A wafer plant's own automation team needs a driverless vehicle with a robot arm that carries lidded boxes of 150 mm wafers between the benches of its cleanroom bays. People carry the boxes today; they shed particles and jolt the wafers. The team will build, teach and repair the vehicles itself, so wearing parts and batteries must be reached with hand tools. This is premium equipment: a dropped box or a stopped bay costs more than the machine saves.

People share the aisles. At travel speed the vehicle must stop before it touches anyone, and must notice feet as well as legs. It must keep hold of its box when power fails. After an emergency stop it restarts only on a deliberate reset.

The floor has magnetic guide tape with station marks. The box has a 157 mm square foot and is 185 high. Its rim is 198 square and 6 thick, with its underside 103 above the foot. The lid is 190 square. Under the middle of each side of the rim are ribs, 24 across the pair and 192 from side to side.

| Need | Target |
|---|---|
| Yearly volume | 30 |
| Footprint, travelling | at most 1,100 × 800 mm |
| Height, travelling | at most 1,900 mm |
| Mass without boxes | at most 320 kg |
| Boxes stored aboard | at least 4 |
| Loaded box | 3 kg |
| Bench nests, both sides | 800 to 1,100 mm high; box centre 300 to 800 mm from the vehicle's side |
| Placing error | at most 3 mm |
| Travel speed | at least 0.6 m/s |
| Floor steps and hollows | 3 mm |
| Supply, mean power | 48 V, 450 W |
| Run between charges | 5 h |
| Room | ISO 14644-1 class 5 |
| Tool flange | ISO 9409-1-40-4-M6 |

## Design

## How far, and how heavy

The vehicle is 363 mm wide from its centre line. A box 800 beyond its side is therefore 1,163 from the arm's axis. The hand holds the box from behind, 163 ahead of the flange, so the wrist must reach 1,000. At a 1,100 bench the wrist is 199 above a shoulder at 1,150, which makes the distance 1,020. Links of 496 and 680 reach 1,176, so the elbow stays bent.

I size the shoulder at full stretch. The mass allowances are 9 kg for upper arm and elbow, 3 forearm, 4 wrist, 2 hand and 3 box; all are still to be weighed:

9.81 × (9×0.35 + 3×0.75 + 4×1.10 + 2×1.18 + 3×1.34) ≈ 159 N m.

The same 16.2 kg m moves the centre of mass of 263 kg sideways by 62 mm. The castors stand 228 from the centre line, or 200 when swung inward.

## Choices that set the layout

| Question | Chosen | Rejected |
|---|---|---|
| Arm | six axes | A lifting column with level links needs over 370 mm of sliding seal to serve deck, shelf and benches, and can't correct the vehicle's lean. |
| Steering | two driven wheels amidships, four castors | One steered wheel turns the body about its rear axle and sweeps a radius of about 780, against 514. |
| Joint motors | across the housing, belted | A 118 mm motor on the shoulder's axis would stand far outside the 210 mm width. |
| Grip | ledges under the rim | Friction at 0.2 needs 74 N a side for 3 kg; the drive is rated for 30 N a finger. |
| Collision | scanners, with a bumper for docking | The bumper absorbs 3.6 J in 20 mm; 260 kg at 0.7 m/s carries 64 J. |
| Battery | lead-acid, 80 kg, to be replaced | A pack 50 kg lighter raises the sideways shift from 62 to about 76 mm, unless ballast makes up the weight. |

## Torque at each axis

| Axis | Need, N m | Motor and reduction | Rated / peak, N m |
|---|---|---|---|
| Turret | 84: 16 kg m² to 90°/s in 0.3 s | 150 W, 1.5 × 100 | 54 / 120 |
| Shoulder | 159 | 300 W, 1.5 × 160 | 170 / 300 |
| Elbow | 70 | 150 W, 1.5 × 160 | 80 / 150 |
| Roll | 4.8: 3 kg at 163 mm | 40 W, 100 | 9 / 22 |
| Bend | 4.8 | 40 W, 1.44 × 100 | 9 / 22 |
| Flange | 1.9: 0.12 kg m² to 180°/s in 0.2 s | 40 W, 1.44 × 100 | 5 / 10 |
| Each wheel | 10: two castors over 3 mm, 270 N | 200 W, 30 | 15 / 40 |

The shoulder motor gives 0.955 N m × 240 = 229 N m before losses. Its brake holds 1.3 × 240 = 312 N m. The flexspline screws grip with 530 N m at the shoulder and 215 at turret and elbow, above each peak.

Strain wave reducers keep backlash out of the placing error. The flange's mitre gears come before its reducer, which divides their play by 100.

A crossed roller bearing carries the turret's tilt: 159 N m on a 120 mm roller circle is a pair of 1.3 kN forces. Shoulder and elbow add a ball bearing at the far cheek.

The upper arm is a 65 × 4 tube. Stress at its bored end is about 15 MPa (145 N m / 9,900 mm³), so stiffness matters more. The box alone bends this tube by about 0.5 mm at the grip, and the 50 × 3 forearm tube by as much again.

## Keeping grip on an uneven floor

Rigidly mounted drive wheels would hang over a hollow between the castors. They sit in a hinged subframe that swings 2° each way, which is 6 mm at the tyres.

Two springs, pressed from 110 to 90 mm, give about 290 N each with all ten coils working. Their lever adds: 2 × 290 × 270/175 ≈ 895 N on the tyres, plus the drive unit's weight. The wheel brakes pull 2 × 0.6 × 30/0.075 = 480 N. The pivots lie 108 above the floor, so in reverse that takes 480 × 108/175 ≈ 296 N off the tyres and needs a friction coefficient near 0.64, against 0.36 forward. The floor's has to be measured; if it is lower, the springs must be stiffer.

## A hand that can't drop its box

Each finger opens 12 mm. Closed, its ledge reaches 7 mm under the rim, a lip lies over it, and a notch takes the ribs. One screw with right and left threads moves both fingers. At 1.5 mm lead on 8 mm diameter it locks itself (slope 0.066, friction about 0.1). Rams and guide pins run in dry bushes behind wipers.

Deck nests stand 228 apart, so an open finger passes the next box by 8 mm. A raised shelf adds a fifth nest; boxes below it lift 40 mm and leave sideways. Each nest has a sensor under the box's foot: without one on the shelf too, the arm could set one box on another, and it could fall on someone. The shelf's sensor sits on the right side of its nest: at the rear, a box that the hand tips 24° toward the arm would strike it. Its cable passes 12 mm above a box lifted below, and runs down beside a shelf post.

## Particles and cables

Drums clear their cheeks by 1 mm, with a stepped gap on the drive side, so nothing rubs there. Foam gaskets close the joint covers. A fan draws air down through the arm and out through a filter.

Two trunks coil round the turret shaft. In shoulder and elbow the cables wind into loose spirals that open and close with the joint, then run inside the tubes. Only the hand's cable loops outside, over a spring-wire mast.

## People in the aisle

Loaded, the vehicle weighs 278 kg and brakes from 0.7 m/s in 142 mm if the tyres grip. With 0.15 s to react it needs about 250 mm; the fields are set to 400. Scanners look out at 510 mm for legs and at 22 mm, below the skirt, for feet.

The arm works only with the wheels braked, inside a field of 1.44 + 0.4 × 1.6 + 1.0 ≈ 3.1 m, shortened to the taught benches and walls. The emergency chain opens two contactors in series and needs the reset button.

## Making 30 a year

This volume pays for patterns and simple forming tools, but not for moulds or dies.

| Pieces | Material | Process, and what it asks |
|---|---|---|
| Frame | steel S235 | laser-cut plate and sawn tube, welded |
| Subframe | steel S235 | laser-cut, folded; pivots reamed in line |
| Battery tray | stainless 304 | laser-cut, folded |
| Skirts | aluminium 5052 | laser-cut; ends rolled |
| Bumper | aluminium 6063 | tube, bent soft, then aged |
| Shell halves, top cover | ABS, 3 mm | vacuum formed; shell split at two opposite corners, cover walls lean 10° |
| Deck, shelf | aluminium 6061 | routed plate |
| Nests, finger pads | acetal | routed or milled |
| Shoulder and elbow housings, drums | aluminium A356 | sand cast with 1° draft; seats milled |
| Drive plates | aluminium 6061 | milled; spline and bearing seats in one set-up |
| Gear housings, turret ring, column | aluminium 6061 | turned |
| Arm tubes | aluminium 6061 | drawn tube; ends machined for bonding |
| Wrist and hand bodies | aluminium 6061 | milled |
| Joint covers | PA12 | sintered powder, 2.5 mm walls |
| Fingers | aluminium 7075 | laser-cut, reamed |
| Input, roll and wrist shafts | steel 42CrMo4 | turned |
| Turret shaft | aluminium 7075 | turned |

Motors, reducers, bearings, belts, castors, scanners and controllers are bought. The elbow's crossed roller bearing is drilled to order.

## Assembly and repair

1. Weld and paint the frame; fit castors and drive unit.
2. Build turret, battery drawer and electrical rack.
3. Fit bumper, sensor band, top cover and deck.
4. Build shoulder and elbow drives on the bench, then fit the arm outward, threading cables.
5. Close covers, side skirts and shell; test the stop circuit and teach stations.

The battery drawer runs 420 mm to either side, which brings that side's two batteries past the bumper. With tray and runners it weighs about 90 kg. If the arm has stopped at full stretch on that side, the centre of mass then lies (90 × 420 + 16,200) / 263 ≈ 205 mm out, 5 outside a castor swung inward, and the vehicle could tip. The belted joint motors slide to tension their belts.

## Against the brief

| Target | Verdict |
|---|---|
| Footprint | Met: 964 × 726. The hand's cable loop adds about 15 on one side with the turret at 25°. |
| Height | Met: about 1,700, upper arm upright |
| Mass | Met on estimate: 260 kg; to be weighed |
| Boxes | Met: five |
| 3 kg box | To be tested once the arm is weighed; by estimate the shoulder has only 7% in hand at full stretch; if the arm is heavier, its motor and reducer must grow |
| Bench nests | Met: up to about 960 from the side at 1,100 high; at 300 and 800 high the wrist is 510 from the shoulder, and the elbow folds to 260 |
| Placing error | To be tested; a hand camera measures the parking offset; sag of reducers and vehicle is still to be worked out |
| Speed | Met: 535°/s on a 75 mm radius is 0.7 m/s |
| Floor | To be tested: both wheels follow 6 mm together, so a hollow under one alone takes load off it; how much has to be worked out, and the subframe may have to tilt sideways too. The lowest part stands 14 above a level floor |
| 48 V, 450 W | 48 V met; power to be tested |
| 5 h | Missed as the batteries age: 2,250 of 2,880 Wh is 78%, deep for lead-acid. In five hours they give about 85% of their rating, 2,450 Wh, and 1,960 when worn to four fifths. To be tested with the new ones |
| Class 5 | To be tested |
| Tool flange | Met: four M6 on a 40 mm circle, 25 mm pilot |
| Guide tape | A sensor at each end reads it from 35 mm; the make must allow that height |
| Hand tools | Not shown for every wearing part: batteries, belts, wheels and filter lie behind screwed-on skirts, shell and covers, but room for the tools has to be tried |
| Jolts | Not worked out; the team has to give a limit |
| People, power failure, restart | Stopping distance to be tested; the self-locking screw keeps the box; restart needs the reset button |
| Yearly volume | Processes suit 30; not costed |

These weak spots stay open:

- Anyone inside the wide work field stops the arm; the team has yet to say how often people pass.
- The top cover comes off only with the arm unbolted; the team has to agree, or the cover must be split.
- Changing the hand's belt means pushing out its lead screw, which is bonded into its bearings; unless hand tools do it, that seat must change.

Next comes a change that the model below still lacks; it holds up its release:

- Fit four lithium iron phosphate batteries of 12.8 V 60 Ah, about 30 kg together, and 50 kg of ballast low in the frame; a make no higher than the present 180 mm and approved for four in series has to be found, and the charger and room for the ballast worked out. Worn to four fifths they still hold 2,460 Wh, only 9% above the need at an estimated 450 W, which has to be measured first, and with drawer and arm out the centre of mass lies (40 × 420 + 16,200) / 263 ≈ 125 mm out.

design.py (build123d, millimetres) builds the pieces and their assembly, and ends with product, the parts list, where each made piece names the folder of its shop programs. Its other words: bodies: what moves as one, the first standing still; joins: how the copies of a body hold; joints: a tree, each at 0 in the pose drawn; stops: copies that meet at the end of a range; couples: gears, screws, belts and cables; rolls: how it runs on the floor; springs: their two ends; cables: drawn only; order: each copy with the way it comes from, and how far; show: about six seconds of the product at work; along: threaded on before the wire is fixed; yearly: how many are made in a year; spec: the ratings, loads, sizes and flows of such a product; drives: what moves each axis; tools: tool points with their payload; tolerances: datums, sizes and fits that matter, by piece. Part 1 of 6:

FILE: design.py
"""Cleanroom mobile robot: a two-wheel-drive vehicle with a six-axis arm that moves wafer boxes."""

import functools
import math
from collections import namedtuple
from contextlib import contextmanager
from types import SimpleNamespace as Sizes

from build123d import *


def sin(a): return math.sin(math.radians(a))
def cos(a): return math.cos(math.radians(a))
def tan(a): return math.tan(math.radians(a))


# ---------------------------------------------------------------- sizes: body
BODY = (460, 340, 100)              # half length, half width and corner radius at the sensor band
BODY_TOP = (394, 308, 80)           # the same at the seam under the top cover
BOW, FACET = 23, 5                  # half the angle of a bowed end; the flat between two rolled arcs
SEAM_X, SEAM = 242, 1               # where side panels meet end panels, and the gap there
SKIRT_Z, SKIRT_TOP, SKIRT_INSET, SKIRT_T = 30, 400, 10, 2
SKIRT_SCREW_Z, SKIRT_SCREW_X, SKIRT_END_X, SKIRT_END_ANGLE = 383, 225, 280, 19
SOCKET_X, SOCKET_Z = 272, 293
BUMPER_Z, BUMPER_D, BUMPER_WALL, BUMPER_OUT = 420, 36, 2, 4
BUMPER_GAP, BUMPER_SLEEVE = 12, (1, 50)         # each half ends so far from the middle, and gives without pushing the other; thin sleeves close the gaps
BUMPER_BOW = (19.5, 55)             # the bender needs a straight between corner and bow
BAND_Z, BAND_TOP, BAND_T, WINDOW_ANGLE, WINDOW_STRIP = 440, 570, 3, 14, 20
BAND_RIBS, BAND_RIB_PITCH, BAND_GROOVE = 8, 15, 5
SONAR_Z, SONAR_PITCH = 469, 34
SHELL_TOP, SHELL_T, PULL_X, PULL_Z = 849, 3, 245, 700
SHELL_SPLIT = 39                    # the shell parts at two opposite corners
COVER_Z, COVER_TOP, COVER_TAPER, COVER_EDGE = 850, 885, 10, 10
STOP_BUTTON = (-280, -226)
SERVICE_X, SERVICE_Y, SERVICE_PITCH = -244, 185, 38         # reset, brake release, mode key and pendant socket, behind the turret

# frame and running gear
TUBE, TUBE_WALL, POST_X, POST_Y = 40, 2, 214, 240
BASE_Z, BASE_T, WAIST_T, TOP_T = 160, 8, 5, 10
WAIST_TOP, FRAME_TOP = SKIRT_TOP, COVER_TOP - SHELL_T
RAIL_Z = FRAME_TOP - TOP_T - TUBE
RAIL_X, CROSS_RAIL_X = (-255, 300), -130
CASTOR_X, CASTOR_Y, CASTOR_D, CASTOR_TRAIL, CASTOR_HOLES = 305, 228, 125, 28, (40, 30)
WHEEL_D, WHEEL_W, TRACK, HUB_D, HUB_PCD = 150, 40, 500, 110, 30
SUB_HALF, SUB_Z, SUB_TOP, SUB_T, SUB_X = 220, 24, 135, 5, (-200, 130)
PIVOT_X, PIVOT_Z, PIVOT_STOP, PIVOT_SWING = -175, 108, 65, 2
GEARBOX_PCD = 66
SPRING_X, SPRING_Y, SPRING_D, SPRING_WIRE, SPRING_FITTED, SPRING_FREE, SPRING_COILS = 95, 150, 30, 4, 90, 110, 10
BATTERY = (168, 260, 180)
SLIDE = Sizes(thick=19, high=53, length=600, travel=420, z=28.5, tray_screws=(-240, -120, 120, 240), post_screw=12)
TRAY_LIFT, TRAY_T, TRAY_HALF, TRAY_LENGTH, TRAY_WALL = 5, 3, POST_X - TUBE / 2 - SLIDE.thick, 610, 90
STRAP_Y, STRAP_W, STRAP_T, STRAP_SCREW_Z = 130.2, 30, 2, 76
TRAY_HANDLE, TRAY_UNIT = Sizes(d=8, half=60, out=44, bend=12, z=20), (136, 285)
GUIDE_X, GUIDE_SCREW_Y, GUIDE_DROP, GUIDE_SENSOR = 412, 60, 100, (30, 170, 25)
SCANNER_X, SCANNER_SCREW_Y, SCANNER_DROP = 365, 32, 80
SCANNER = Sizes(side=50, flange=(76, 6), head=(40, 16))         # its head looks out under the skirt, 22 above the floor
BATTERY_PAD, BATTERY_GAP = (196, 28, 6), 4          # squeezed foam takes up the batteries' tolerance
MOUNT_D, MOUNT_H, BUMPER_MOUNT_D, BUMPER_MOUNT_H = 20, 19, 16, 20           # rubber mounts under the rack, and softer ones under the bumper
RACK_X, RACK_Y, RACK_T, RACK_LIP, RACK_RISE = 180, 215, 2, 20, 240
RACK_MOUNT, RACK_PILLAR = (120, 200), (160, 200)
BAND_RING_T, BAND_RING_W, BAND_PILLAR_X, SHELL_BRACKET_Y = 6, 58, 60, 308
BUMPER_TAB_X, BUMPER_TAB_T, BUMPER_TRAVEL, SWITCH_GAP = 130, 6, 20, 0.5
PANEL_POST, PANEL_POST_X = 20, 190

# deck
DECK_Z, DECK_T, DECK_X, DECK_HALF, DECK_BOW, DECK_CORNER = 895, 25, (-88, 376), 265, 1100, 35
DECK_SCREW_X, DECK_SCREW_Y = (-21, 195), 254
NEST_X, NEST_Y, NEST, NEST_IN, NEST_DEPTH, NEST_WINDOW, NEST_SENSOR = (15, 243), 152, 181, 161, 15, 130, 73         # an open finger passes the next box by 8
SHELF_Z, SHELF_X, SHELF_HALF, SHELF_NEST_X, SHELF_POST = 1164, (85, 354), 102, 225, (98, 43)
ROD_D, ROD_BEND, ROD_FOOT, ROD_Y, ROD_JOG_Z, ROD_TOP = 6, 15, (364, -52), (-25, 65), (1118, 1148), (412, 1318)
ARM_PLATE_X, ARM_PLATE_HALF, ARM_PLATE_T, ARM_PLATE_SCREWS = (-378, -140), 140, 12, ((-335, -190), 115)
BOX = Sizes(foot=157, neck=178, rim=198, lid=190, rim_z=103, high=185, ribs=(24, 192))

# ---------------------------------------------------------------- sizes: arm
ARM_X, SHOULDER_Z, UPPER_ARM, ELBOW_AHEAD, FOREARM, FLANGE_OUT = -268, 1150, 488, 88, 680, 75
TURRET_ANGLE, FOREARM_DIP = 25, 40.6
RING_D, RING_H, RING_RIBS, RING_RIB_PITCH, RING_PCD = 210, 75, 5, 12, 180
UPPER_TUBE_D, UPPER_TUBE_WALL, FORE_TUBE_D, FORE_TUBE_WALL = 65, 4, 50, 3
UPPER_SEAT, UPPER_SEAT_L, UPPER_SOCKET_D, FORE_SOCKET_D = 58, 42, 64.5, 49.5          # the tubes' ends are bored or turned for their bonded seats
TUBE_FLANGE_D, TUBE_FLANGE_T, TUBE_FLANGE_PCD, TUBE_PIN_Z = 90, 8, 77, 20
LAMP_D, LAMP_H, LAMP_RING_T, LAMP_PCD = 98, 57, 5, 74
PILOT, BOND = 0.04, 0.1             # on the diameter: play of a pilot, and of a bonded seat
REGISTER, COLUMN_PRESS, SHAFT_PRESS = 0.01, 0.03, 0.02      # on the diameter, for the pilots that centre a strain wave set: two have this play, and the turret has two tight ones besides
JOURNAL = 0.003                     # on the radius: k5, for the inner ring of a ball bearing
SEAT = {13: 12.99, 16: 15.99, 19: 18.99, 21: 20.99, 52: 51.99, 100: 99.98, 125: 124.98}      # M7, for the outer ring of a ball bearing
SLIP = {4: 4.02, 6: 6.02}           # F7, for a dowel in the piece that comes off
DRAFT, COVER_WALL, RIM = 1, 2.5, 10
GASKET_T, COVER_GAP = 1.5, 1        # a cover's feet stop it when its gasket is squeezed by a third

# strain wave sets and crossed roller bearings
GEAR_32 = Sizes(size=32, d=110, thick=14, pcd=100, m=5, cup=81, length=39, boss=52, boss_t=6, bore=26, boss_pcd=40, boss_m=8, grams=890)
GEAR_25 = Sizes(size=25, d=85, thick=10, pcd=75, m=4, cup=63, length=31, boss=40, boss_t=5, bore=20, boss_pcd=30, boss_m=6, grams=420)
GEAR_SEAT = 3                       # how deep a circular spline sits in its drive plate, on liquid gasket
SPLINE_SCREWS, BOSS_SCREWS = 12, 8  # class 12.9: the boss of size 25 grips with 215 N m, that of size 32 with 530
TURRET_ROLLER = Sizes(bore=80, d=165, wide=22, inner_pcd=97, outer_pcd=148, m=5, holes=10, grams=2600)
SERVO_60 = Sizes(side=60, corner=78, length=118, pilot=50, pcd=70, m=5, shaft=14, turn=0)
SERVO_40 = Sizes(side=40, corner=53, length=88, pilot=30, pcd=46, m=4, shaft=8, turn=30)          # turned, so that no screw lies under a run of the belt
PLATE_FLOOR, PULLEY_Z, LONG_BELT, SHORT_BELT = 10, 17, 112.2, 97.2          # the last two: centre distances
INPUT_BEARINGS, INPUT_BOSS, INPUT_END = (7, 20), (28, 26.5), 36             # the pulley reaches over the boss, so that the belt pulls at the outer bearing
CARRIER_D, CARRIER_PCD, SEAL_D = 42, 33, 18

# turret, from the top of the frame up
TURRET = Sizes(ledge=8, roller_z=29, disc_z=61, disc_d=182, column_d=104, column_bore=86, column_pcd=118, plate_z=-133, shaft_d=40, shaft_top=45,
               cable_r=32, fan_z=-50, stop_r=87, lug_r=85, gear=GEAR_25, servo=SERVO_60, motor=(-LONG_BELT, 0), thick=15)
FOOT_D, FOOT_T, FOOT_SCREW, FOOT_PIN, NECK_D, NECK_BORE = 180, 8, (79, 24), 82, 140, 96

# forks: x along the cover from the axis, z toward the belt
SHOULDER = Sizes(r=72, span=94, gap=55, thick=21, cover=(28, 28), floor=68, drum=69, neck=45, seat=71, gear=GEAR_32, servo=SERVO_60, motor=(-LONG_BELT, 0),
                 roller=Sizes(bore=55, d=120, wide=15, inner_pcd=65, outer_pcd=105, m=5, holes=8, grams=1000), support=(100, 125, 13), web=10, shelf=73,
                 screws=[(-82, 55), (-82, -55), (-127, 46), (-127, -46)], pins=[(-104, 55), (-104, -55)], block=(-70, 0))
ELBOW = Sizes(r=64, span=72, gap=40, thick=17, cover=(22, 17), floor=50, drum=61, neck=31, seat=80, gear=GEAR_25, servo=SERVO_40, motor=(-SHORT_BELT * cos(7), -SHORT_BELT * sin(7)),
              roller=Sizes(bore=45, d=100, wide=14, inner_pcd=55, outer_pcd=89, m=4, holes=8, grams=620), support=(80, 100, 10), web=8,       # a special size of roller bearing, which its maker drills to order
              screws=[(-108, 28), (-120, 10), (-88, -46), (-56, -48)], pins=[(-96, 25), (-72, -47)], block=(-60, 8))
ELBOW_NECK_D, ELBOW_NECK_END, ELBOW_SOCKET, ELBOW_SCREW_Y, ELBOW_CHANNEL = 88, 88, 53, 78, (-78, -41)
ELBOW_STOPS, FORE_SOCKET, FORE_SCREW_X = (138, -85), 57, 72         # the forearm's directions at its pads
PAD = (7, 30, 6)
SHOULDER_STOP, SHOULDER_PAD_Y, SHOULDER_PAD_W = 99, (48, 70), 25    # the drum's neck lies down flat on a pad at that angle
# A drum's cables wind up through board and trunnion, by (radius, level) an eighth of a turn apart, and on as a flat spiral; each is (beside, above) the bundle's middle
SHOULDER.loop = Sizes(lead=-78, ramp=[(8, -60), (6, -53.5), (7, -48), (11.5, -40.5), (20, -30.5), (30, -24), (35.5, -23), (35.5, -24)], level=-23, outer=47, pitch=9, bend=26, climb=0.08,
                      strands=[(0, 3.4), (0, -3.4), (-3.7, -0.4)], hole=(18, -19))
ELBOW.loop = Sizes(lead=-58.5, ramp=[(11.5, -50.5), (9, -42.5), (7.5, -36.5), (8.5, -33), (13, -29), (20.5, -23), (27, -20.5), (28.5, -21.5)], level=-21, outer=38, pitch=7, bend=22, climb=0.12,
                   strands=[(0, 0), (-1.7, -4.5), (1.7, -4.5)], hole=(16, -16))
LOOP_STEPS, TRUNNION_HOLE = 18, 48
FOOT_PLATE_ANGLE, FOOT_PLATE_Z = 44, (88, 108)
JOINT_BOARD_D, JOINT_BOARD_BORE, JOINT_BOARD_PCD, JOINT_PLUGS = 66, 24, 57, [(0, 21), (0, -21)]

# wrist: x along the forearm from the wrist centre
WRIST = Sizes(r=41, span=121, gap=36, thick=13, cover=(14, 14), motor=(-72, 18), screws=[(-51, 0), (-100, 34), (-100, -34)], pins=[(-134, 28), (-134, -28)], block=(-104, 0))
UNIT_17 = Sizes(d=62, flange=14, race=48, race_z=23, out=42, length=26.5, pcd=56, out_pcd=34, wave=40, bore=12, screws=6, grams=460)        # a flat unit: 16 N m rated, 37 peak
UNIT_11 = Sizes(d=50, flange=6, race=36, race_z=21, out=28, length=25, pcd=44, out_pcd=18, wave=26, bore=6, screws=4, grams=170)
ROLL_X, COLLAR_D, COLLAR_BACK, ROLL_SLEEVE, ROLL_PCD, ROLL_SCREW_Z = -160, 66, 12, 54, 39, -18
WRIST_SEAT, WRIST_MOTOR_PCD, WRIST_PULLEY_Z, KNUCKLE_R, KNUCKLE_END, KNUCKLE_RIM, NOSE_D = 1.5, 24, 14.5, 34, 38, 2, 64
MITRE_MODULE, MITRE_TEETH = 0.7, 20
FLANGE_RETAINER, CROSS_RETAINER, BEND_RETAINER = (Sizes(d=d, bore=bore, t=t) for d, bore, t in ((34, 16.5, 1), (39.5, 11, 1), (48, 13.5, 0.5)))     # they shut the bearings of the wrist's shafts in
END_PLAY, RETAINER_ROOM = 0.1, 0.4
GROMMET_X, MAST_X, MAST_D, MAST_FOOT, MAST_RISE, MAST_KINK, MAST_BEND = -95, -32, 4, 12, 66, 22, 20
TOOL_D, TOOL_PCD, TOOL_PILOT = 50, 40, 25       # ISO 9409-1-40-4-M6

# hand: from the middle of the tool flange, fingers toward -y
HAND_PLATE, HAND_BODY = (156, 76, 6), (124, 70, 74)
HAND_SCREW, HAND_LID_SCREW, HAND_CABLE = (53, 29), (18, 24), (36, 16)
RAM_Y, RAM_Z, RAM_D, RAM_X, GUIDE_Y, HAND_MOTOR_Y, HAND_MOTOR_Z, HAND_FLOOR = 12, -66, 18, 20, -18, 1, -36, -50
GUIDE_D, WIPER_T, WIPER_WALL, RAM_BUSHES, RAM_BUSH_L, GUIDE_BUSH_L = 8, 3, 3, (29, 47), 12, 20
GUIDE_PRESS = 7.97                  # an undersize reamer: the guide pin is pressed into its finger
FINGER_X, FINGER_T, FINGER_REACH, FINGER_STROKE, FINGER_PAD_Y, FINGER_PAD_SCREW = 102, 5, 202, 12, -135, 48
FINGER_PAD = (110, 10, 8)
PAD_GROOVE, PAD_WEB, PAD_LIP = 8.5, 2.5, 6      # the box's rim lies in the groove
RAM_STOP_X = 44                     # a screw that reaches into a flat of each ram limits its stroke
GRIP_Y, GRIP_Z, HAND_SENSOR, CAMERA_X, CAMERA_LEAD = -163, -71, (36, -28), 29, (35, -5)
SENSOR_L, SENSOR_NUT_T, HAND_SENSOR_OUT = 16, 4, 5          # a box sensor and its lock nut; in the hand it stands out through that nut

PITCH = {2: 0.4, 2.5: 0.45, 3: 0.5, 4: 0.7, 5: 0.8, 6: 1, 8: 1.25, 10: 1.5}
CLEAR = {2.5: 2.9, 3: 3.4, 4: 4.5, 5: 5.5, 6: 6.6, 8: 9, 10: 11}
HEAD = {2.5: 4.5, 3: 5.5, 4: 7, 5: 8.5, 6: 10, 8: 13, 10: 16}
COUNTERBORE = {3: 6.5, 4: 8, 5: 10, 6: 11}
UP, DOWN, EAST, WEST, NORTH, SOUTH = (0, 0, 1), (0, 0, -1), (1, 0, 0), (-1, 0, 0), (0, 1, 0), (0, -1, 0)
FOOT = (Align.CENTER, Align.CENTER, Align.MIN)
CUT, KEEP = Mode.SUBTRACT, Mode.INTERSECT
WHITE, PALE_BLUE, METAL, STEEL, BLACK = "#f2f2f6 paint", "#8fc0f5 paint", "aluminium", "steel", "black plastic"
ALU, CAST_ALU, SHEET_ALU, MILD, SHAFT, STAINLESS, ACETAL = ("aluminium 6061-T6", "aluminium A356", "aluminium 5052-H32", "mild steel S235", "alloy steel 42CrMo4",
                                                            "stainless steel 304", "acetal (POM)")

# ---------------------------------------------------------------- the list of pieces, and features that many of them share
pieces, makers, being_built = {}, {}, []


def piece(name, **facts):
    """Enters a piece in the list; the threads that its function cuts are entered with it."""
    def enter(function):
        @functools.cache
        @functools.wraps(function)
        def make():
            being_built.append([])
            part = function()
            if threads := being_built.pop():
                pieces[name]["threads"] = threads
            return part
        make.name, pieces[name], makers[name] = name, facts, make
        return make
    return enter


def made(name, material, finish, **facts):
    return piece(name, folder=name.lower().replace(" ", "_"), material=material, finish=finish, **facts)


def bought(name, sold_as, finish, grams, material="steel", **facts):
    return piece(name, bought=sold_as, finish=finish, grams=grams, material=material, **facts)


def circle_of(d, count, z=0, start=0, centre=(0, 0)):
    return [(centre[0] + d / 2 * cos(start + 360 * k / count), centre[1] + d / 2 * sin(start + 360 * k / count), z) for k in range(count)]


def corners(x, y, z=0):
    return [(x, y, z), (-x, y, z), (-x, -y, z), (x, -y, z)]


def on_level(spots, z):
    return [(p[0], p[1], z) for p in spots]


def rod(d, z0, z1, at=(0, 0), mode=Mode.ADD):
    with Locations((*at, min(z0, z1))):
        Cylinder(d / 2, abs(z1 - z0), align=FOOT, mode=mode)


def slab(x, y, z, mode=Mode.ADD):
    with Locations((min(x), min(y), min(z))):
        Box(abs(x[1] - x[0]), abs(y[1] - y[0]), abs(z[1] - z[0]), align=Align.MIN, mode=mode)


def drilled(d, spots, way, depth, lead_in=0):
    with Locations(*[Plane(p, z_dir=way) for p in spots]):
        Cylinder(d / 2, depth, align=FOOT, mode=CUT)
        if lead_in:
            Cone(d / 2 + lead_in, d / 2, lead_in, align=FOOT, mode=CUT)


def thread(d, pitch, start, way, length, male=False):
    being_built[-1].append({"male": male, "d": d, "pitch": pitch, "from": list(start), "to": list(Vector(start) + Vector(way) * length)})


def tapped(m, spots, way, depth, blind=False, pitch=None):
    """A blind hole's core runs on for three pitches."""
    pitch = pitch or PITCH[m]
    drilled(m, spots, way, depth)
    if blind:
        drilled(m - pitch, spots, way, depth + 3 * pitch)
    for p in spots:
        thread(m, pitch, p, way, depth)


def counterbored(m, spots, way, depth, sink):
    drilled(CLEAR[m], spots, way, depth)
    drilled(COUNTERBORE[m], spots, way, sink)


def countersunk(m, spots, way, depth):
    drilled(CLEAR[m], spots, way, depth, lead_in=(2.24 * m - CLEAR[m]) / 2)


def profile(*points):
    """Half a section to revolve about Z, from (radius, z); a third number chamfers that corner."""
    outline = []
    for k, p in enumerate(points):
        here = Vector(p[0], 0, p[1])
        sides = [Vector(q[0], 0, q[1]) - here for q in (points[k - 1], points[(k + 1) % len(points)])]
        outline += [here + side.normalized() * p[2] for side in sides] if len(p) > 2 else [here]
    return Face(Wire.make_polygon(outline))


def turned(*points, mode=Mode.ADD):
    revolve(profile(*points), Axis.Z, mode=mode)


def ring(d, bore, z0, z1, edge=0, mode=Mode.ADD):
    turned(*[(r, z, edge) if edge and r else (r, z) for r, z in ((bore / 2, z0), (d / 2, z0), (d / 2, z1), (bore / 2, z1))], mode=mode)


def rounded(length, width, radius, z=0, at=(0, 0)):
    with BuildSketch(Plane.XY.offset(z)) as sketch:
        with Locations(at):
            RectangleRounded(length, width, radius)
    return sketch.sketch


def outline(points, radius=0, plane=Plane.XY):
    with BuildSketch(plane) as sketch:
        add(Face(Wire.make_polygon(points)))
        if radius:
            fillet(sketch.vertices(), radius)
    return sketch.sketch


def hexagon(across, high):
    extrude(outline([p[:2] for p in circle_of(across / cos(30), 6)]), high)


def walk(start, heading, moves):
    """The edges of a path: a number is a straight, (angle, radius) an arc, to the left if positive."""
    here, edges = Vector(*start), []
    for move in moves:
        ahead = Vector(cos(heading), sin(heading))
        if isinstance(move, tuple):
            centre = here + ahead.rotate(Axis.Z, 90) * math.copysign(move[1], move[0])
            edges.append(Edge.make_three_point_arc(*[centre + (here - centre).rotate(Axis.Z, move[0] * f) for f in (0, 0.5, 1)]))
            here, heading = centre + (here - centre).rotate(Axis.Z, move[0]), heading + move[0]
        else:
            edges.append(Edge.make_line(here, here + ahead * move))
            here += ahead * move
    return edges


# A bent sheet: its section runs from start in plane, the thickness lies to the left, and radii are inner ones.
Fold = namedtuple("Fold", "plane start heading moves t")


def folded(fold, z0, z1):
    left = Vector(*fold.start) + Vector(-sin(fold.heading), cos(fold.heading)) * fold.t
    skins = [walk(start, fold.heading, [(m[0], m[1] + fold.t * (m[0] * side > 0)) if isinstance(m, tuple) else m for m in fold.moves])
             for start, side in ((fold.start, 1), (tuple(left), -1))]
    ends = [Edge.make_line(skins[0][k] @ t, skins[1][k] @ t) for k, t in ((0, 0), (-1, 1))]
    extrude(fold.plane.offset(z0) * Face(Wire([*skins[0], *skins[1], *ends])), z1 - z0, dir=fold.plane.z_dir)


def channel(plane, half, high, t, turn=90):
    """A U, open upward, whose outside is 2 x half wide and lies on 0."""
    return Fold(plane, (-half, high), -90, [high - 2 * t, (turn, t), 2 * half - 4 * t, (turn, t), high - 2 * t], t)


def bow_of(size, bow=BOW, facet=FACET):
    """The radius of a bowed end, and the x at which the corners begin."""
    length, width, corner = size
    radius = (width - corner * (1 - sin(bow)) - facet * cos(bow)) / sin(bow)
    return radius, length - corner * cos(bow) - facet * sin(bow) - radius * (1 - cos(bow))


BOW_R, CORNER_X = bow_of(BODY)


def end_moves(size, inset, x, bow=BOW, facet=FACET):
    """Round one end of the body, from x on one side to x on the other."""
    radius, corner_x = bow_of(size, bow, facet)
    corner = (90 - bow, size[2] - inset)
    return [corner_x - x, corner, facet, (2 * bow, radius - inset), facet, corner, corner_x - x]


def plan(size, inset=0, z=0):
    corner_x = bow_of(size)[1]
    half = [2 * corner_x, *end_moves(size, inset, 0)[1:-1]]
    return Face(Wire(walk((-corner_x, inset - size[1], z), 0, half + half)))


def on_bow(angle, inset, z=0, radius=BOW_R):
    """A frame on the front end's bow, x outward."""
    return Pos(BODY[0] - radius, 0, z) * Rot(0, 0, angle) * Pos(radius - inset, 0, 0)


def on_corner(side, inset, x=CORNER_X):
    return Pos(x, side * (BODY[1] - BODY[2]), 0) * Rot(0, 0, side * 50) * Pos(BODY[2] - inset, 0, 0)


def on_side(x, side, inset, z=0):
    return Pos(x, side * (BODY[1] - inset), z) * Rot(0, 0, side * 90)


def both_ends(frames):
    return [Rot(0, 0, turn) * frame for turn in (0, 180) for frame in frames]


def point(frame, p=(0, 0, 0)):
    return tuple((frame * Pos(*p)).position)


def way_of(frame, way):
    return tuple(Vector(point(frame, way)) - frame.position)


def bent_rod(points, radius, d):
    with BuildLine() as line:
        FilletPolyline(*points, radius=radius)
    sweep(Face(Wire.make_circle(d / 2, Plane(points[0], z_dir=Vector(points[1]) - Vector(points[0])))), line.wire())


# ---------------------------------------------------------------- frame
POSTS = corners(POST_X, POST_Y)
CASTOR_SCREWS = [(x + u, y + v) for x, y, _ in corners(CASTOR_X, CASTOR_Y) for u, v, _ in corners(*CASTOR_HOLES)]
SPRINGS = [(SPRING_X, SPRING_Y), (SPRING_X, -SPRING_Y)]
SKIRT_IN = SKIRT_INSET + SKIRT_T
END_LUGS = [on_side(SKIRT_END_X, s, SKIRT_IN) for s in (1, -1)] + [on_bow(s * SKIRT_END_ANGLE, SKIRT_IN + 0.1) for s in (1, -1)]
SIDE_LUGS = [on_side(x, -1, SKIRT_IN) for x in (-SKIRT_SCREW_X, 0, SKIRT_SCREW_X)]
LUG_SCREW, TAB_SCREW, PLUNGER = -21, -30, BUMPER_TRAVEL + 8         # pushed at a corner, the bumper goes further
SWITCH_BACK, SWITCH_SCREWS = -PLUNGER - 45, [(-PLUNGER - 22, 10), (-PLUNGER - 22, -10)]
BUMPER_IN = BUMPER_D / 2 - BUMPER_OUT
BUMPER_R, BUMPER_CORNER_X = bow_of(BODY, *BUMPER_BOW)
BUMPER_TABS = [on_side(BUMPER_TAB_X, s, BUMPER_IN) for s in (1, -1)] + [on_bow(s * 9, BUMPER_IN + 0.1, radius=BUMPER_R) for s in (1, -1)]
BUMPER_SWITCHES = both_ends([on_corner(s, BUMPER_IN + SWITCH_GAP, x=BUMPER_CORNER_X) for s in (1, -1)])
PILLAR_IN = BUMPER_IN + BUMPER_TRAVEL + 5           # the low pillars end the bumper's travel before the switches do
BAND_PILLARS = [point(at) for at in both_ends([on_side(BAND_PILLAR_X, s, PILLAR_IN) for s in (1, -1)] + [on_bow(s * 13.5, PILLAR_IN, radius=BUMPER_R) for s in (1, -1)])]
BUMPER_MOUNTS = [point(tab, (TAB_SCREW, 0, 0)) for tab in both_ends(BUMPER_TABS)]
OBSTACLE_SENSORS = both_ends([on_corner(s, 28) for s in (1, -1)])
SENSOR_SCREWS = [(0, 15), (0, -15)]
WAIST_WINDOW_X = 325
GUIDE_SCREWS, SCANNER_SCREWS = corners(GUIDE_X, GUIDE_SCREW_Y, BASE_Z), corners(SCANNER_X, SCANNER_SCREW_Y, BASE_Z)
SERVICE_SPOTS = [(SERVICE_X + (k - 2) * SERVICE_PITCH, SERVICE_Y) for k in range(5)]
NESTS = [(x, s * NEST_Y) for x in NEST_X for s in (-1, 1)]
NEST_FLOOR = DECK_Z + DECK_T - NEST_DEPTH
NEST_SENSORS = [(x, y - math.copysign(NEST_SENSOR, y)) for x, y in NESTS]
SHELF_SENSOR, SHELF_LEAD = (SHELF_NEST_X + 40, -NEST_SENSOR), (SHELF_POST[0], SHELF_POST[1] - 11)         # out of the way of a box that the hand tips; its cable passes the deck beside a shelf post
DECK_SCREWS = [(x, s * DECK_SCREW_Y) for x in DECK_SCREW_X for s in (-1, 1)]
PLATE_SCREWS = [(x, s * ARM_PLATE_SCREWS[1]) for x in ARM_PLATE_SCREWS[0] for s in (-1, 1)]


def spots_in(frames, spots, z):
    return [(*point(frame, (*p, 0))[:2], z) for frame in frames for p in spots]


@made("Base plate", MILD, "grey paint")
def make_base_plate():
    with BuildPart() as part:
        extrude(plan(BODY, SKIRT_IN + 4), BASE_T)
        for x, length, width in ((0, 150, 240), (-310, 160, 290), (310, 160, 290)):
            extrude(rounded(length, width, 25, at=(x, 0)), BASE_T, mode=CUT)
        for end in (1, -1):         # tongues for the floor scanners
            extrude(rounded(70, 90, 10, at=(end * (SCANNER_X + 20), 0)), BASE_T)
        tapped(8, on_level(CASTOR_SCREWS, BASE_T), DOWN, BASE_T)
        tapped(10, on_level(SPRINGS, BASE_T), DOWN, BASE_T)
        tapped(5, on_level(GUIDE_SCREWS + SCANNER_SCREWS, 0), UP, BASE_T)
    return part.part


@made("Waist plate", MILD, "grey paint")
def make_waist_plate():
    with BuildPart() as part:
        extrude(plan(BODY, SKIRT_IN + 2), -WAIST_T)
        for x, length, width in ((0, 340, 366), (-WAIST_WINDOW_X, 130, 330), (WAIST_WINDOW_X, 130, 330)):
            extrude(rounded(length, width, 25, at=(x, 0)), -WAIST_T, mode=CUT)
        for x, y, _ in POSTS:
            extrude(rounded(TUBE + 0.2, TUBE + 0.2, 2, at=(x, y)), -WAIST_T, mode=CUT)
        drilled(CLEAR[5], spots_in(both_ends(END_LUGS + SIDE_LUGS), [(LUG_SCREW, 0)], 0), DOWN, WAIST_T)
        tapped(5, BUMPER_MOUNTS + corners(*RACK_MOUNT) + BAND_PILLARS, DOWN, WAIST_T)
        with BuildSketch():         # the bumper switches are set in these slots
            with Locations(*[switch * Pos(*p) for switch in BUMPER_SWITCHES for p in SWITCH_SCREWS]):
                SlotCenterToCenter(5, 5)
        extrude(amount=-WAIST_T, mode=CUT)
    return part.part


@made("Top plate", MILD, "grey paint")
def make_top_plate():
    with BuildPart() as part:
        extrude(plan((378, 275, 64)), -TOP_T)
        extrude(rounded(410, 420, 30, at=(110, 0)), -TOP_T, mode=CUT)
        drilled(130.5, [(ARM_X, 0, 0)], DOWN, TOP_T)
        drilled(CLEAR[8], circle_of(RING_PCD, 6, centre=(ARM_X, 0)), DOWN, TOP_T)
        tapped(6, on_level(DECK_SCREWS, 0), DOWN, TOP_T)
        tapped(5, on_level(PLATE_SCREWS, 0), DOWN, TOP_T)
        drilled(36, [(*STOP_BUTTON, 0)], DOWN, TOP_T)
        extrude(rounded(4 * SERVICE_PITCH + 36, 36, 16, at=(SERVICE_X, SERVICE_Y)), -TOP_T, mode=CUT)
    return part.part


def square_tube(length):
    with BuildPart() as part:
        extrude(rounded(TUBE, TUBE, 2 * TUBE_WALL), length)
        extrude(rounded(TUBE - 2 * TUBE_WALL, TUBE - 2 * TUBE_WALL, TUBE_WALL), length, mode=CUT)
    return part.part


POST_SCREWS = [(TUBE_WALL - TUBE / 2, 0, TRAY_LIFT + SLIDE.z + s * SLIDE.post_screw) for s in (1, -1)]


@made("Post", MILD, "grey paint")
def make_post():
    with BuildPart() as part:
        add(square_tube(RAIL_Z - BASE_Z - BASE_T))
        drilled(CLEAR[6], POST_SCREWS, WEST, TUBE_WALL)         # the battery slide's screws; their heads pass the outer wall
        drilled(12, POST_SCREWS, EAST, TUBE)
    return part.part


@made("Side rail", MILD, "grey paint")
def make_side_rail():
    return square_tube(RAIL_X[1] - RAIL_X[0])


@made("Cross rail", MILD, "grey paint")
def make_cross_rail():
    return square_tube(2 * POST_Y - TUBE)


@made("Pivot lug", MILD, "grey paint")
def make_pivot_lug():
    with BuildPart() as part:
        high = BASE_Z - PIVOT_Z
        extrude(outline([(-20, -20), (PIVOT_STOP + 20, -20), (PIVOT_STOP + 20, high), (-20, high)], 2), TOP_T)
        tapped(10, [(0, 0, TOP_T), (PIVOT_STOP, 0, TOP_T)], DOWN, TOP_T)
    return part.part


# ---------------------------------------------------------------- running gear
SUBFRAME = channel(Plane.YZ, SUB_HALF, SUB_TOP - SUB_Z, SUB_T)._replace(moves=[SUB_TOP - SUB_Z - SUB_T - 6, (90, 6), 2 * (SUB_HALF - SUB_T - 6), (90, 6), SUB_TOP - SUB_Z - SUB_T - 6])


@made("Subframe", MILD, "grey paint")
def make_subframe():
    with BuildPart() as part:
        folded(SUBFRAME, *SUB_X)
        axle, pivot = WHEEL_D / 2 - SUB_Z, PIVOT_Z - SUB_Z
        drilled(50.5, [(0, -SUB_HALF, axle)], NORTH, 2 * SUB_HALF)
        drilled(CLEAR[6], [(x, -SUB_HALF, axle + z) for x, z, _ in circle_of(GEARBOX_PCD, 4, 0, 45)], NORTH, 2 * SUB_HALF)
        drilled(12.1, [(PIVOT_X, -SUB_HALF, pivot)], NORTH, 2 * SUB_HALF)
        drilled(16.5, [(PIVOT_X + PIVOT_STOP, -SUB_HALF, pivot)], NORTH, 2 * SUB_HALF)         # its rim limits the swing
        extrude(rounded(130, 320, 20, at=(-105, 0)), SUB_T, mode=CUT)
    return part.part


@made("Spring spigot", MILD, "grey paint")
def make_spring_spigot():
    with BuildPart() as part:
        rod(SPRING_D - 2 * SPRING_WIRE - 2, 0, 12)
    return part.part


@bought("Pivot screw", "shoulder screw 12 x 6.5, M10", STEEL, 28)
def make_pivot_screw():
    with BuildPart() as part:
        turned((0, -10), (5, -10, 0.8), (5, 0), (6, 0), (6, 6.5), (9, 6.5), (9, 15, 0.8), (0, 15))
        socket(6, 15, 4)
        thread(10, 1.5, (0, 0, 0), DOWN, 10, male=True)
    return part.part


@made("Traction spring", "spring steel", "zinc steel")
def make_traction_spring():
    with BuildPart() as part:
        ring(SPRING_D, SPRING_D - 2 * SPRING_WIRE, 0, SPRING_FITTED)
    return part.part


@piece("Spring stud", bought="ROD M10x90")
def make_spring_stud():
    with BuildPart() as part:
        ring(10, 0, -90, 0, 0.6)
    return part.part


@bought("Spring washer", "large washer ISO 7093 M10, 30 x 2.5", "zinc steel", 12)
def make_spring_washer():
    with BuildPart() as part:
        ring(30, 10.5, 0, 2.5)
    return part.part


WHEEL_DRIVE = "servo gearmotor 48 V 200 W, planetary gearbox 30:1, 17 N m, with encoder and brake 0.6 N m"      # both brakes give 480 N; from 670 the rear castors would lift
HUB_OUT = TRACK / 2 - WHEEL_W / 2 + 2 - (SUB_HALF - SUB_T)        # from the gearbox's face to its output flange


@bought("Wheel gearmotor", WHEEL_DRIVE, "black paint", 3200)
def make_wheel_gearmotor():
    with BuildPart() as part:
        turned((0, -70), (38, -70, 2), (38, 0, 1), (25, 0), (25, 6, 0.5), (22.5, 6), (22.5, -20), (0, -20))
        extrude(rounded(60, 60, 6, -70), -130)
        tapped(6, circle_of(GEARBOX_PCD, 4, 0, 45), DOWN, 14)
    return part.part


@bought("Wheel gearmotor output", WHEEL_DRIVE, STEEL, 400)
def make_wheel_gearmotor_output():
    with BuildPart() as part:
        ring(44, 0, -19.9, HUB_OUT, 0.5)
        ring(44.9, 0, -19.9, 0)
        tapped(6, circle_of(HUB_PCD, 4, HUB_OUT), DOWN, 14)
    return part.part


@made("Wheel hub", ALU, METAL)
def make_wheel_hub():
    with BuildPart() as part:
        turned((8, 2), (22, 2), (22, 0, 0.5), (HUB_D / 2, 0, 1), (HUB_D / 2, WHEEL_W, 1), (HUB_D / 2 - 8, WHEEL_W, 1), (HUB_D / 2 - 8, 12), (8, 12, 0.5))
        drilled(CLEAR[6], circle_of(HUB_PCD, 4, 12), DOWN, 10)
    return part.part


TYRE, TYRE_BAND_D = "tyre 150 x 40 x 110, conductive urethane on a steel band", HUB_D + 6


@bought("Tyre", TYRE, "black rubber", 330, "rubber")
def make_tyre():
    with BuildPart() as part:
        turned((TYRE_BAND_D / 2, 0), (WHEEL_D / 2, 0, 3), (WHEEL_D / 2, WHEEL_W, 3), (TYRE_BAND_D / 2, WHEEL_W))
    return part.part


@bought("Tyre band", TYRE, STEEL, 330)
def make_tyre_band():
    with BuildPart() as part:
        ring(TYRE_BAND_D, HUB_D + BOND, 0, WHEEL_W)
    return part.part


CASTOR, CASTOR_AXLE = "swivel castor 125 x 32, conductive urethane, 160 high, 150 kg", CASTOR_D / 2 - BASE_Z


@bought("Castor plate", CASTOR, "zinc steel", 350)
def make_castor_plate():
    with BuildPart() as part:
        extrude(rounded(100, 80, 8), -4)
        ring(64, 0, -12, -4)
        turned((0, -12), (8, -12), (8, -20.1), (13, -20.1), (13, -23), (0, -23))
        drilled(CLEAR[8], corners(*CASTOR_HOLES), DOWN, 4)
    return part.part


@bought("Castor fork", CASTOR, "zinc steel", 500)
def make_castor_fork():
    with BuildPart() as part:
        ring(64, 16.1, -20, -12.05)
        for y in (18, -21):
            extrude(outline([(24, -18), (-24, -18), (-CASTOR_TRAIL - 14, CASTOR_AXLE - 12), (-CASTOR_TRAIL + 12, CASTOR_AXLE - 12)], 3, Plane.XZ.offset(y)), 3, dir=SOUTH)
        with Locations(Plane((-CASTOR_TRAIL, 0, CASTOR_AXLE), z_dir=NORTH)):
            Cylinder(6, 48)
    return part.part


@bought("Castor wheel", CASTOR, "black rubber", 550, "rubber")
def make_castor_wheel():
    with BuildPart() as part:
        turned((6.05, -17.9), (14, -17.9), (14, -16), (CASTOR_D / 2, -16, 3), (CASTOR_D / 2, 16, 3), (14, 16), (14, 17.9), (6.05, 17.9))
    return part.part


# ---------------------------------------------------------------- batteries and rack
BATTERY_TRAY = channel(Plane.XZ, TRAY_HALF, TRAY_WALL, TRAY_T)
STRAP_HIGH = TRAY_T + BATTERY[2] + BATTERY_GAP + STRAP_T - STRAP_SCREW_Z + 12
BATTERY_STRAP = channel(Plane.XZ, TRAY_HALF + STRAP_T + 0.05, STRAP_HIGH, STRAP_T)
RACK_TRAY = channel(Plane.XZ, RACK_X, RACK_LIP, RACK_T)
BATTERY_POLES = (55, 105)


@bought("Battery", "sealed lead-acid battery 12 V 60 Ah, four in series", "dark grey plastic", 20000, "ABS")
def make_battery():
    with BuildPart() as part:
        extrude(rounded(BATTERY[0], BATTERY[1], 6), BATTERY[2])
        chamfer(part.edges().group_by(Axis.Z)[0], 3)
        for side in (1, -1):
            rod(16, BATTERY[2], BATTERY[2] + 8, (BATTERY_POLES[0], side * BATTERY_POLES[1]))
    return part.part


@made("Battery tray", STAINLESS, "stainless steel")
def make_battery_tray():
    with BuildPart() as part:
        folded(BATTERY_TRAY, -TRAY_LENGTH / 2, TRAY_LENGTH / 2)
        tapped(4, on_level(BATTERY_PLUG.screws + BATTERY_FUSE.screws, 0), UP, TRAY_T)
        for side in (1, -1):
            drilled(CLEAR[5], [(side * TRAY_HALF, y, SLIDE.z) for y in SLIDE.tray_screws], (-side, 0, 0), TRAY_T)
            tapped(3, [(side * TRAY_HALF, y, STRAP_SCREW_Z) for y in (STRAP_Y, -STRAP_Y)], (-side, 0, 0), TRAY_T)
    return part.part


@made("Battery strap", STAINLESS, "stainless steel")
def make_battery_strap():
    with BuildPart() as part:
        folded(BATTERY_STRAP, -STRAP_W / 2, STRAP_W / 2)
        drilled(CLEAR[3], [(-TRAY_HALF - 5, 0, STRAP_HIGH - 12)], EAST, 2 * TRAY_HALF + 10)
    return part.part


@made("Battery pad", "foam", "black rubber")
def make_battery_pad():
    with BuildPart() as part:
        extrude(rounded(*BATTERY_PAD[:2], 2), BATTERY_PAD[2])
    return part.part


BATTERY_STOP = Fold(Plane.YZ, (-26, 0), 0, [20, (90, TRAY_T), 30], TRAY_T)


@made("Battery stop", STAINLESS, "stainless steel")
def make_battery_stop():
    with BuildPart() as part:
        folded(BATTERY_STOP, -100, 100)
    return part.part


HANDLE_PATH = [(s * TRAY_HANDLE.half, y, 0) for s in (1, -1) for y in (0, -TRAY_HANDLE.out)[::s]]


@made("Tray handle", STAINLESS, "stainless steel")
def make_tray_handle():
    with BuildPart() as part:
        bent_rod(HANDLE_PATH, TRAY_HANDLE.bend, TRAY_HANDLE.d)
    return part.part


DRAWER_SLIDE = f"ball-bearing drawer slide {SLIDE.thick} x {SLIDE.high} x {SLIDE.length}, 120 kg a pair, two-way travel {SLIDE.travel} to end stops, latches shut and open"
SLIDE_Y = (-SLIDE.length / 2, SLIDE.length / 2)


@bought("Slide rail", DRAWER_SLIDE, "zinc steel", 1100)
def make_slide_rail():  # x = 0 is the tray's wall, and the tray comes out to either side
    with BuildPart() as part:
        stop = SLIDE_Y[1] - 20 - SLIDE.travel
        slab((2, SLIDE.thick), SLIDE_Y, (-SLIDE.high / 2, SLIDE.high / 2))
        slab((2, 5), SLIDE_Y, (-15.5, 15.5), CUT)
        slab((4.95, 15), SLIDE_Y, (-21.05, 21.05), CUT)
        for way in (1, -1):
            slab((13.1, 15), (way * (stop - 10), way * stop), (way * 2, way * 12))
        tapped(6, [(SLIDE.thick, y, s * SLIDE.post_screw) for y in (POST_Y, -POST_Y) for s in (1, -1)], WEST, 4)
    return part.part


@bought("Slide runner", DRAWER_SLIDE, "zinc steel", 700)
def make_slide_runner():
    with BuildPart() as part:
        slab((0, 5), SLIDE_Y, (-15, 15))
        slab((5, 13), SLIDE_Y, (-21, 21))
        for way in (1, -1):
            slab((13, 14.9), (way * (SLIDE_Y[1] - 20), way * SLIDE_Y[1]), (way * 2, way * 12))
        tapped(5, [(0, y, 0) for y in SLIDE.tray_screws], EAST, 10)
    return part.part


@bought("Pole cover", "rubber cover for a 16 mm battery pole", "black rubber", 6, "rubber")
def make_pole_cover():  # its lead leaves along x
    with BuildPart() as part:
        turned((7.8, 0), (12, 0), (12, 14, 2), (0, 14), (0, 10), (7.8, 10))
        slab((0, 12), (-4, 4), (0, 9), CUT)
    return part.part


@bought("Guide sensor", "magnetic guide sensor 24 V, for floor tape and station marks", BLACK, 250, "PC")
def make_guide_sensor():
    with BuildPart() as part:
        extrude(rounded(*GUIDE_SENSOR[:2], 3), -GUIDE_SENSOR[2])
        counterbored(5, [(0, s * GUIDE_SCREW_Y, -GUIDE_SENSOR[2]) for s in (1, -1)], UP, GUIDE_SENSOR[2], GUIDE_SENSOR[2] - 8)
    return part.part


@bought("Floor scanner", "safety laser scanner 24 V, sweeping 270 degrees, with switched protective fields up to 2 m on two safety outputs", BLACK, 250, "PC")
def make_floor_scanner():
    with BuildPart() as part:
        (length, flange), (d, head) = SCANNER.flange, SCANNER.head
        extrude(rounded(SCANNER.side, length, 4), -flange)
        extrude(rounded(SCANNER.side, SCANNER.side, 4), -SCANNER.side)
        turned((0, -SCANNER.side), (d / 2, -SCANNER.side), (d / 2, -SCANNER.side - head, 2), (0, -SCANNER.side - head))
        drilled(CLEAR[5], [(0, s * SCANNER_SCREW_Y, 0) for s in (1, -1)], DOWN, flange)
    return part.part


def rubber_mount(d, high):
    with BuildPart() as part:
        ring(d, 0, 0, high)
        rod(5, -6, 0)
        thread(5, 0.8, (0, 0, 0), DOWN, 6, male=True)
        tapped(5, [(0, 0, high)], DOWN, 9)
    return part.part


make_rubber_mount = bought("Rubber mount", f"rubber mount {MOUNT_D} x {MOUNT_H}, M5 stud and M5 insert", "black rubber", 18, "rubber")(lambda: rubber_mount(MOUNT_D, MOUNT_H))
make_bumper_mount = bought("Bumper mount", f"rubber mount {BUMPER_MOUNT_D} x {BUMPER_MOUNT_H}, 45 Shore A, 4.5 N/mm in shear, M5 stud and M5 insert", "black rubber", 12,
                           "rubber")(lambda: rubber_mount(BUMPER_MOUNT_D, BUMPER_MOUNT_H))


def cabinet(size, screws, fins=0, terminals=()):
    """A closed unit with a foot in a niche at each end, screwed down from above; terminals stand on its top at (x, y)."""
    with BuildPart() as part:
        extrude(rounded(size[0], size[1], 2), size[2])
        for k in range(fins):
            z = 15 + k * (size[2] - 30) / fins
            slab((size[0] / 2 - 4, size[0] / 2), (-size[1] / 2 + 8, size[1] / 2 - 8), (z, z + 8), CUT)
        for x, y in terminals:
            slab((x - 7, x + 7), (y - 7, y + 7), (size[2], size[2] + TERMINAL_H))
        for side in (1, -1):
            slab((-5, 5), (side * (screws / 2 - 5), side * size[1] / 2), (UNIT_FOOT, size[2] + TERMINAL_H), CUT)
            drilled(CLEAR[4], [(0, side * screws / 2, 0)], UP, UNIT_FOOT)
    return part.part


def rack_unit(name, sold_as, finish, grams, size, spots, terminals, fins=0, turn=0):
    screws = size[1] - 10
    make = bought(name, sold_as, finish, grams, "aluminium" if fins else "PBT-GF30")(lambda: cabinet(size, screws, fins, terminals))
    frames = [Pos(*spot) * Rot(0, 0, turn) for spot in spots]
    return Sizes(make=make, size=size, frames=frames, terminals=terminals, screws=spots_in(frames, [(0, screws / 2), (0, -screws / 2)], 0))


TERMINAL_H, UNIT_FOOT = 6, 4
BATTERY_PLUG = rack_unit("Battery plug", "finger-proof battery plug and socket, two-pole 80 V 120 A", "grey plastic", 180, (36, 60, 30), [(TRAY_UNIT[0], -TRAY_UNIT[1])],
                         [(x, y) for x in (9, -9) for y in (10, -10)], turn=90)
BATTERY_FUSE = rack_unit("Battery fuse", "fuse 100 A 80 V in its covered holder", BLACK, 150, (30, 60, 30), [(-TRAY_UNIT[0], TRAY_UNIT[1])], [(0, 10), (0, -10)], turn=90)
AMPLIFIER_SPOTS = [(-140 + 40 * k, -115) for k in range(8)]           # turret, shoulder, elbow, roll, bend, flange, and the two wheels
AMPLIFIER_HAS = "safe encoder input, two-channel safe torque off, and a brake output with its own 24 V supply and release input"
AMPLIFIER, WRIST_AMPLIFIER = (rack_unit(name, f"servo amplifier 48 V {amps} A peak, with {AMPLIFIER_HAS}", METAL, grams, (34, 130, 150), spots, [(0, -45), (0, 15), (0, 45), (0, -15)], 8)
                              for name, amps, grams, spots in (("Servo amplifier", 20, 700, AMPLIFIER_SPOTS[:3] + AMPLIFIER_SPOTS[6:]), ("Wrist amplifier", 4, 550, AMPLIFIER_SPOTS[3:6])))
CONTACTOR = rack_unit("Contactor", "DC contactor 48 V 80 A with mirror contact, coil 24 V with suppressor", BLACK, 450, (50, 70, 70), [(10, 45), (80, 45)], [(0, 17), (0, -17), (15, 0)])
PRECHARGE = rack_unit("Precharge resistor", "resistor 22 ohm 50 W in an aluminium case", METAL, 60, (24, 70, 25), [(87, 140)], [(0, -15), (0, 15)])
PRECHARGE_RELAY = rack_unit("Precharge relay", "force-guided relay 48 V DC 6 A with mirror contact, coil 24 V with suppressor", "grey plastic", 70, (16, 70, 60), [(115, 45)], [(0, 15), (0, -15), (0, 0)])
FUSE = rack_unit("Main fuse", "fuse 60 A 80 V in its holder", BLACK, 150, (30, 80, 40), [(-130, 45)], [(0, 25), (0, -25)])
CHARGE_FUSE = rack_unit("Charging fuse", "fuse 30 A 80 V in its holder", BLACK, 90, (30, 80, 30), [(-92, 45)], [(0, 25), (0, -25)])
CONTROL_FUSE = rack_unit("Control fuse", "fuse 10 A 80 V in its holder", BLACK, 90, (30, 80, 30), [(-54, 45)], [(0, 25), (0, -25)])
BUS = rack_unit("Bus terminal", "two-pole distribution block 48 V 100 A, with eight fused ways: three of 10 A, two of 5 A, three of 2 A", "grey plastic", 300, (40, 100, 40), [(145, 52)], [(x, y) for y in range(-40, 41, 16) for x in (-9, 9)])
CONVERTER_24 = rack_unit("Converter 24 V", "DC converter 48 V to 24 V 10 A", METAL, 600, (100, 70, 45), [(-100, 140)], [(-30, 0), (30, 0)], 1)
CONVERTER_5 = rack_unit("Converter 5 V", "DC converter 48 V to 5 V 10 A", METAL, 400, (100, 70, 45), [(20, 140)], [(-30, 0), (30, 0)], 1)
ARM_TERMINAL = rack_unit("Arm terminal", "harness terminal block 50-pole, 8 of 20 A and 42 of 6 A", "grey plastic", 150, (50, 80, 30), [(130, 145)], [(x, y) for y in (-24, -8, 8, 24) for x in (-12, 12)])
POWER_UNITS = [AMPLIFIER, WRIST_AMPLIFIER, CONTACTOR, PRECHARGE, PRECHARGE_RELAY, FUSE, CHARGE_FUSE, CONTROL_FUSE, BUS, CONVERTER_24, CONVERTER_5, ARM_TERMINAL]
ARM_CONTROLLER = rack_unit("Arm controller", "six-axis motion controller with input and output card, 5 V and 24 V 20 W", METAL, 2200, (120, 170, 70), [(-100, -95)], [(-35, 55), (0, 55), (35, 55), (0, -55)], 2)
VEHICLE_CONTROLLER = rack_unit("Vehicle controller", "vehicle controller with input and output card, 5 V and 24 V 20 W", METAL, 2200, (120, 170, 70), [(100, -95)],
                               [(-35, 55), (0, 55), (35, 55), (-35, -55), (0, -55), (35, -55)], 2)
VISION = rack_unit("Vision unit", "image processor 5 V 10 W", METAL, 900, (70, 120, 50), [(-125, 115)], [(0, -35), (0, 35)], 1)
HAND_DRIVER = rack_unit("Hand driver", "DC servo driver 24 V 2 A", METAL, 200, (50, 80, 35), [(-50, 135)], [(0, -22), (0, 22)], 1)
RADIO = rack_unit("Radio", "radio modem 5 V 2 W with its antenna", "grey plastic", 400, (50, 110, 35), [(140, 120)], [(0, -35)])
SAFETY_CONTROLLER = rack_unit("Safety controller", "programmable safety controller 24 V, with two test-pulse sources, 20 safe inputs, field selection for six scanners, speed and position monitor for eight axes, "
                              "two pairs of torque-off outputs, and five force-guided outputs of 6 A", "yellow plastic", 750, (68, 170, 70), [(0, -95)], [(x, y) for y in (55, 20, -15, -50) for x in (-18, 18)])
CONTROL_UNITS = [ARM_CONTROLLER, VEHICLE_CONTROLLER, VISION, HAND_DRIVER, RADIO, SAFETY_CONTROLLER]
STOP_BOARD, STOP_BOARD_AT, STOP_BOARD_HOLES = (100, 80), (45, 125), (45, 35)
STOP_CHAIN = ["button", "pendant", *[f"bumper {k}" for k in range(1, 5)], "charger"]

STOP_PLUGS = {"supply": (-33, -31), "coil 1": (-19, -31), "coil 2": (-3, -31), "precharge": (13, -31), "controller": (30, -31), "fan": (-43, -6), "hand": (43, -6),
              "safety outputs": (-2, -14), "safety inputs": (-2, 6),
              **{name: (16 * (k - 2), 31) if k < 5 else (16 * (7 - k), 20) for k, name in enumerate([*STOP_CHAIN, "enable", "mode", "reset"])}}
RACK_SLOT, RACK_SLOT_Y = (280, 30), 20          # cables pass through it


def rack_tray(units, more_holes, slot):
    with BuildPart() as part:
        folded(RACK_TRAY, -RACK_Y, RACK_Y)
        tapped(4, [p for unit in units for p in unit.screws], UP, RACK_T)
        drilled(CLEAR[5], corners(*RACK_PILLAR), UP, RACK_T)
        drilled(*more_holes, UP, RACK_T)
        extrude(rounded(*RACK_SLOT, 12, at=(0, slot)), RACK_T, mode=CUT)
    return part.part


@made("Power tray", "steel DC01", "zinc steel")
def make_power_tray():
    return rack_tray(POWER_UNITS, (CLEAR[5], corners(*RACK_MOUNT)), -RACK_SLOT_Y)


STOP_BOARD_SCREWS = [(STOP_BOARD_AT[0] + x, STOP_BOARD_AT[1] + y, 0) for x, y, _ in corners(*STOP_BOARD_HOLES)]


@made("Control tray", "steel DC01", "zinc steel")
def make_control_tray():
    return rack_tray(CONTROL_UNITS, (4.2, STOP_BOARD_SCREWS), RACK_SLOT_Y)


@bought("Edge guard", "rubber edge profile for 2 mm sheet, 0.6 m", "black rubber", 12, "rubber")
def make_edge_guard():
    def slot(wider, z):
        return rounded(RACK_SLOT[0] + 2 * wider, RACK_SLOT[1] + 2 * wider, 12 + wider, z)
    with BuildPart() as part:
        extrude(slot(4, RACK_T), 1.5)
        extrude(slot(0.3, -1.5), RACK_T + 1.5)
        extrude(slot(-1.5, -1.5), RACK_T + 3, mode=CUT)
    return part.part


def pillar(d, m, length):
    with BuildPart() as part:
        rod(d, 0, length)
        tapped(m, [(0, 0, 0)], UP, 14, blind=True)
        tapped(m, [(0, 0, length)], DOWN, 14, blind=True)
    return part.part


@made("Rack pillar", ALU, METAL)
def make_rack_pillar():
    return pillar(14, 5, RACK_RISE - RACK_T)


BOARD_T = 1.6


@made("Stop board", "FR4", "green plastic")
def make_stop_board():
    with BuildPart() as part:
        extrude(rounded(*STOP_BOARD, 2), BOARD_T)
        drilled(3.2, corners(*STOP_BOARD_HOLES), UP, BOARD_T)
    return part.part


@piece("Clinch standoff", bought="STANDOFF M3x10")
def make_clinch_standoff():
    with BuildPart() as part:
        ring(4.2, 3, 0, 10)
    return part.part


def hex_spacer(name, m, across, length, stud):
    def make_spacer():
        with BuildPart() as part:
            hexagon(across, length)
            rod(m, -stud, 0)
            thread(m, PITCH[m], (0, 0, 0), DOWN, stud, male=True)
            tapped(m, [(0, 0, length)], DOWN, min(length - 0.5, 2.5 * m))
        return part.part
    return bought(name, f"hexagon spacer M{m} x {length:g}, male and female", "zinc steel", round(across ** 2 * length * 0.0062, 1))(make_spacer)


make_low_pillar = hex_spacer("Low band pillar", 5, 10, BAND_Z - WAIST_TOP, 6)
make_guide_pillar = hex_spacer("Guide sensor pillar", 5, 10, GUIDE_DROP, 7)
make_scanner_pillar = hex_spacer("Scanner pillar", 5, 10, SCANNER_DROP, 7)
make_high_pillar = hex_spacer("High band pillar", 5, 10, BAND_TOP - BAND_Z - 2 * BAND_RING_T, 14)


# ---------------------------------------------------------------- skirt, bumper and sensor band
def end_fold(inset, t, moves):
    return Fold(Plane.XY, (SEAM_X + SEAM / 2, inset - BODY[1]), 0, moves, t)


END_SKIRT = end_fold(SKIRT_INSET, SKIRT_T, end_moves(BODY, SKIRT_IN, SEAM_X + SEAM / 2))
WINDOW_X, STRIP_ANGLE = SEAM_X + SEAM + WINDOW_STRIP, math.degrees((WINDOW_STRIP + SEAM / 2) / BOW_R)
WINDOW = Fold(Plane.XY, (WINDOW_X, -BODY[1]), 0, [*end_moves(BODY, BAND_T, WINDOW_X)[:3], (BOW - WINDOW_ANGLE - STRIP_ANGLE, BOW_R - BAND_T)], BAND_T)
WINDOW_STRIPS = [at for s in (1, -1) for at in (on_side(SEAM_X + (SEAM + WINDOW_STRIP) / 2, s, 0, BAND_Z), on_bow(s * (WINDOW_ANGLE + STRIP_ANGLE / 2), 0, BAND_Z))]
PANEL_ANGLE = WINDOW_ANGLE - math.degrees(SEAM / BOW_R)
END_PANEL = Fold(Plane.XY, point(on_bow(-PANEL_ANGLE, 0))[:2], 90 - PANEL_ANGLE, [(2 * PANEL_ANGLE, BOW_R - BAND_T)], BAND_T)
PANEL_H = BAND_TOP - BAND_Z - SEAM / 2
END_SONARS = [on_bow(s * math.degrees(SONAR_PITCH / 2 / BOW_R), 0, SONAR_Z) for s in (-1, 1)]
SIDE_SONARS = [on_side(s * SONAR_PITCH / 2, -1, 0, SONAR_Z) for s in (-1, 1)]


@made("End skirt", SHEET_ALU, WHITE)
def make_end_skirt():
    with BuildPart() as part:
        folded(END_SKIRT, SKIRT_Z, SKIRT_TOP)
        for lug in END_LUGS:
            drilled(6.5, [point(lug, (-1, 0, SKIRT_SCREW_Z))], way_of(lug, EAST), SKIRT_T + 2)
        drilled(30.5, [(SOCKET_X, -BODY[1], SOCKET_Z)], NORTH, SKIRT_IN + 1)       # charging socket in front, isolator at the rear
    return part.part


@made("Side skirt", SHEET_ALU, WHITE)
def make_side_skirt():
    with BuildPart() as part:
        extrude(rounded(2 * SEAM_X - SEAM, SKIRT_TOP - SKIRT_Z, 1, at=(0, (SKIRT_TOP + SKIRT_Z) / 2)), SKIRT_T)
        drilled(6.5, [(x, SKIRT_SCREW_Z, 0) for x in (-SKIRT_SCREW_X, 0, SKIRT_SCREW_X)], UP, SKIRT_T)
    return part.part


@made("Skirt lug", ALU, METAL)
def make_skirt_lug():
    with BuildPart() as part:
        slab((-30, 0), (-10, 10), (-20, 0))
        tapped(5, [(LUG_SCREW, 0, 0)], DOWN, 20)
        tapped(5, [(0, 0, SKIRT_SCREW_Z - WAIST_TOP + WAIST_T)], WEST, 11, blind=True)
    return part.part


CHARGE_SOCKET = "finger-proof charging socket 48 V 30 A, two-pole, with two pilot contacts that the plug opens, M30"
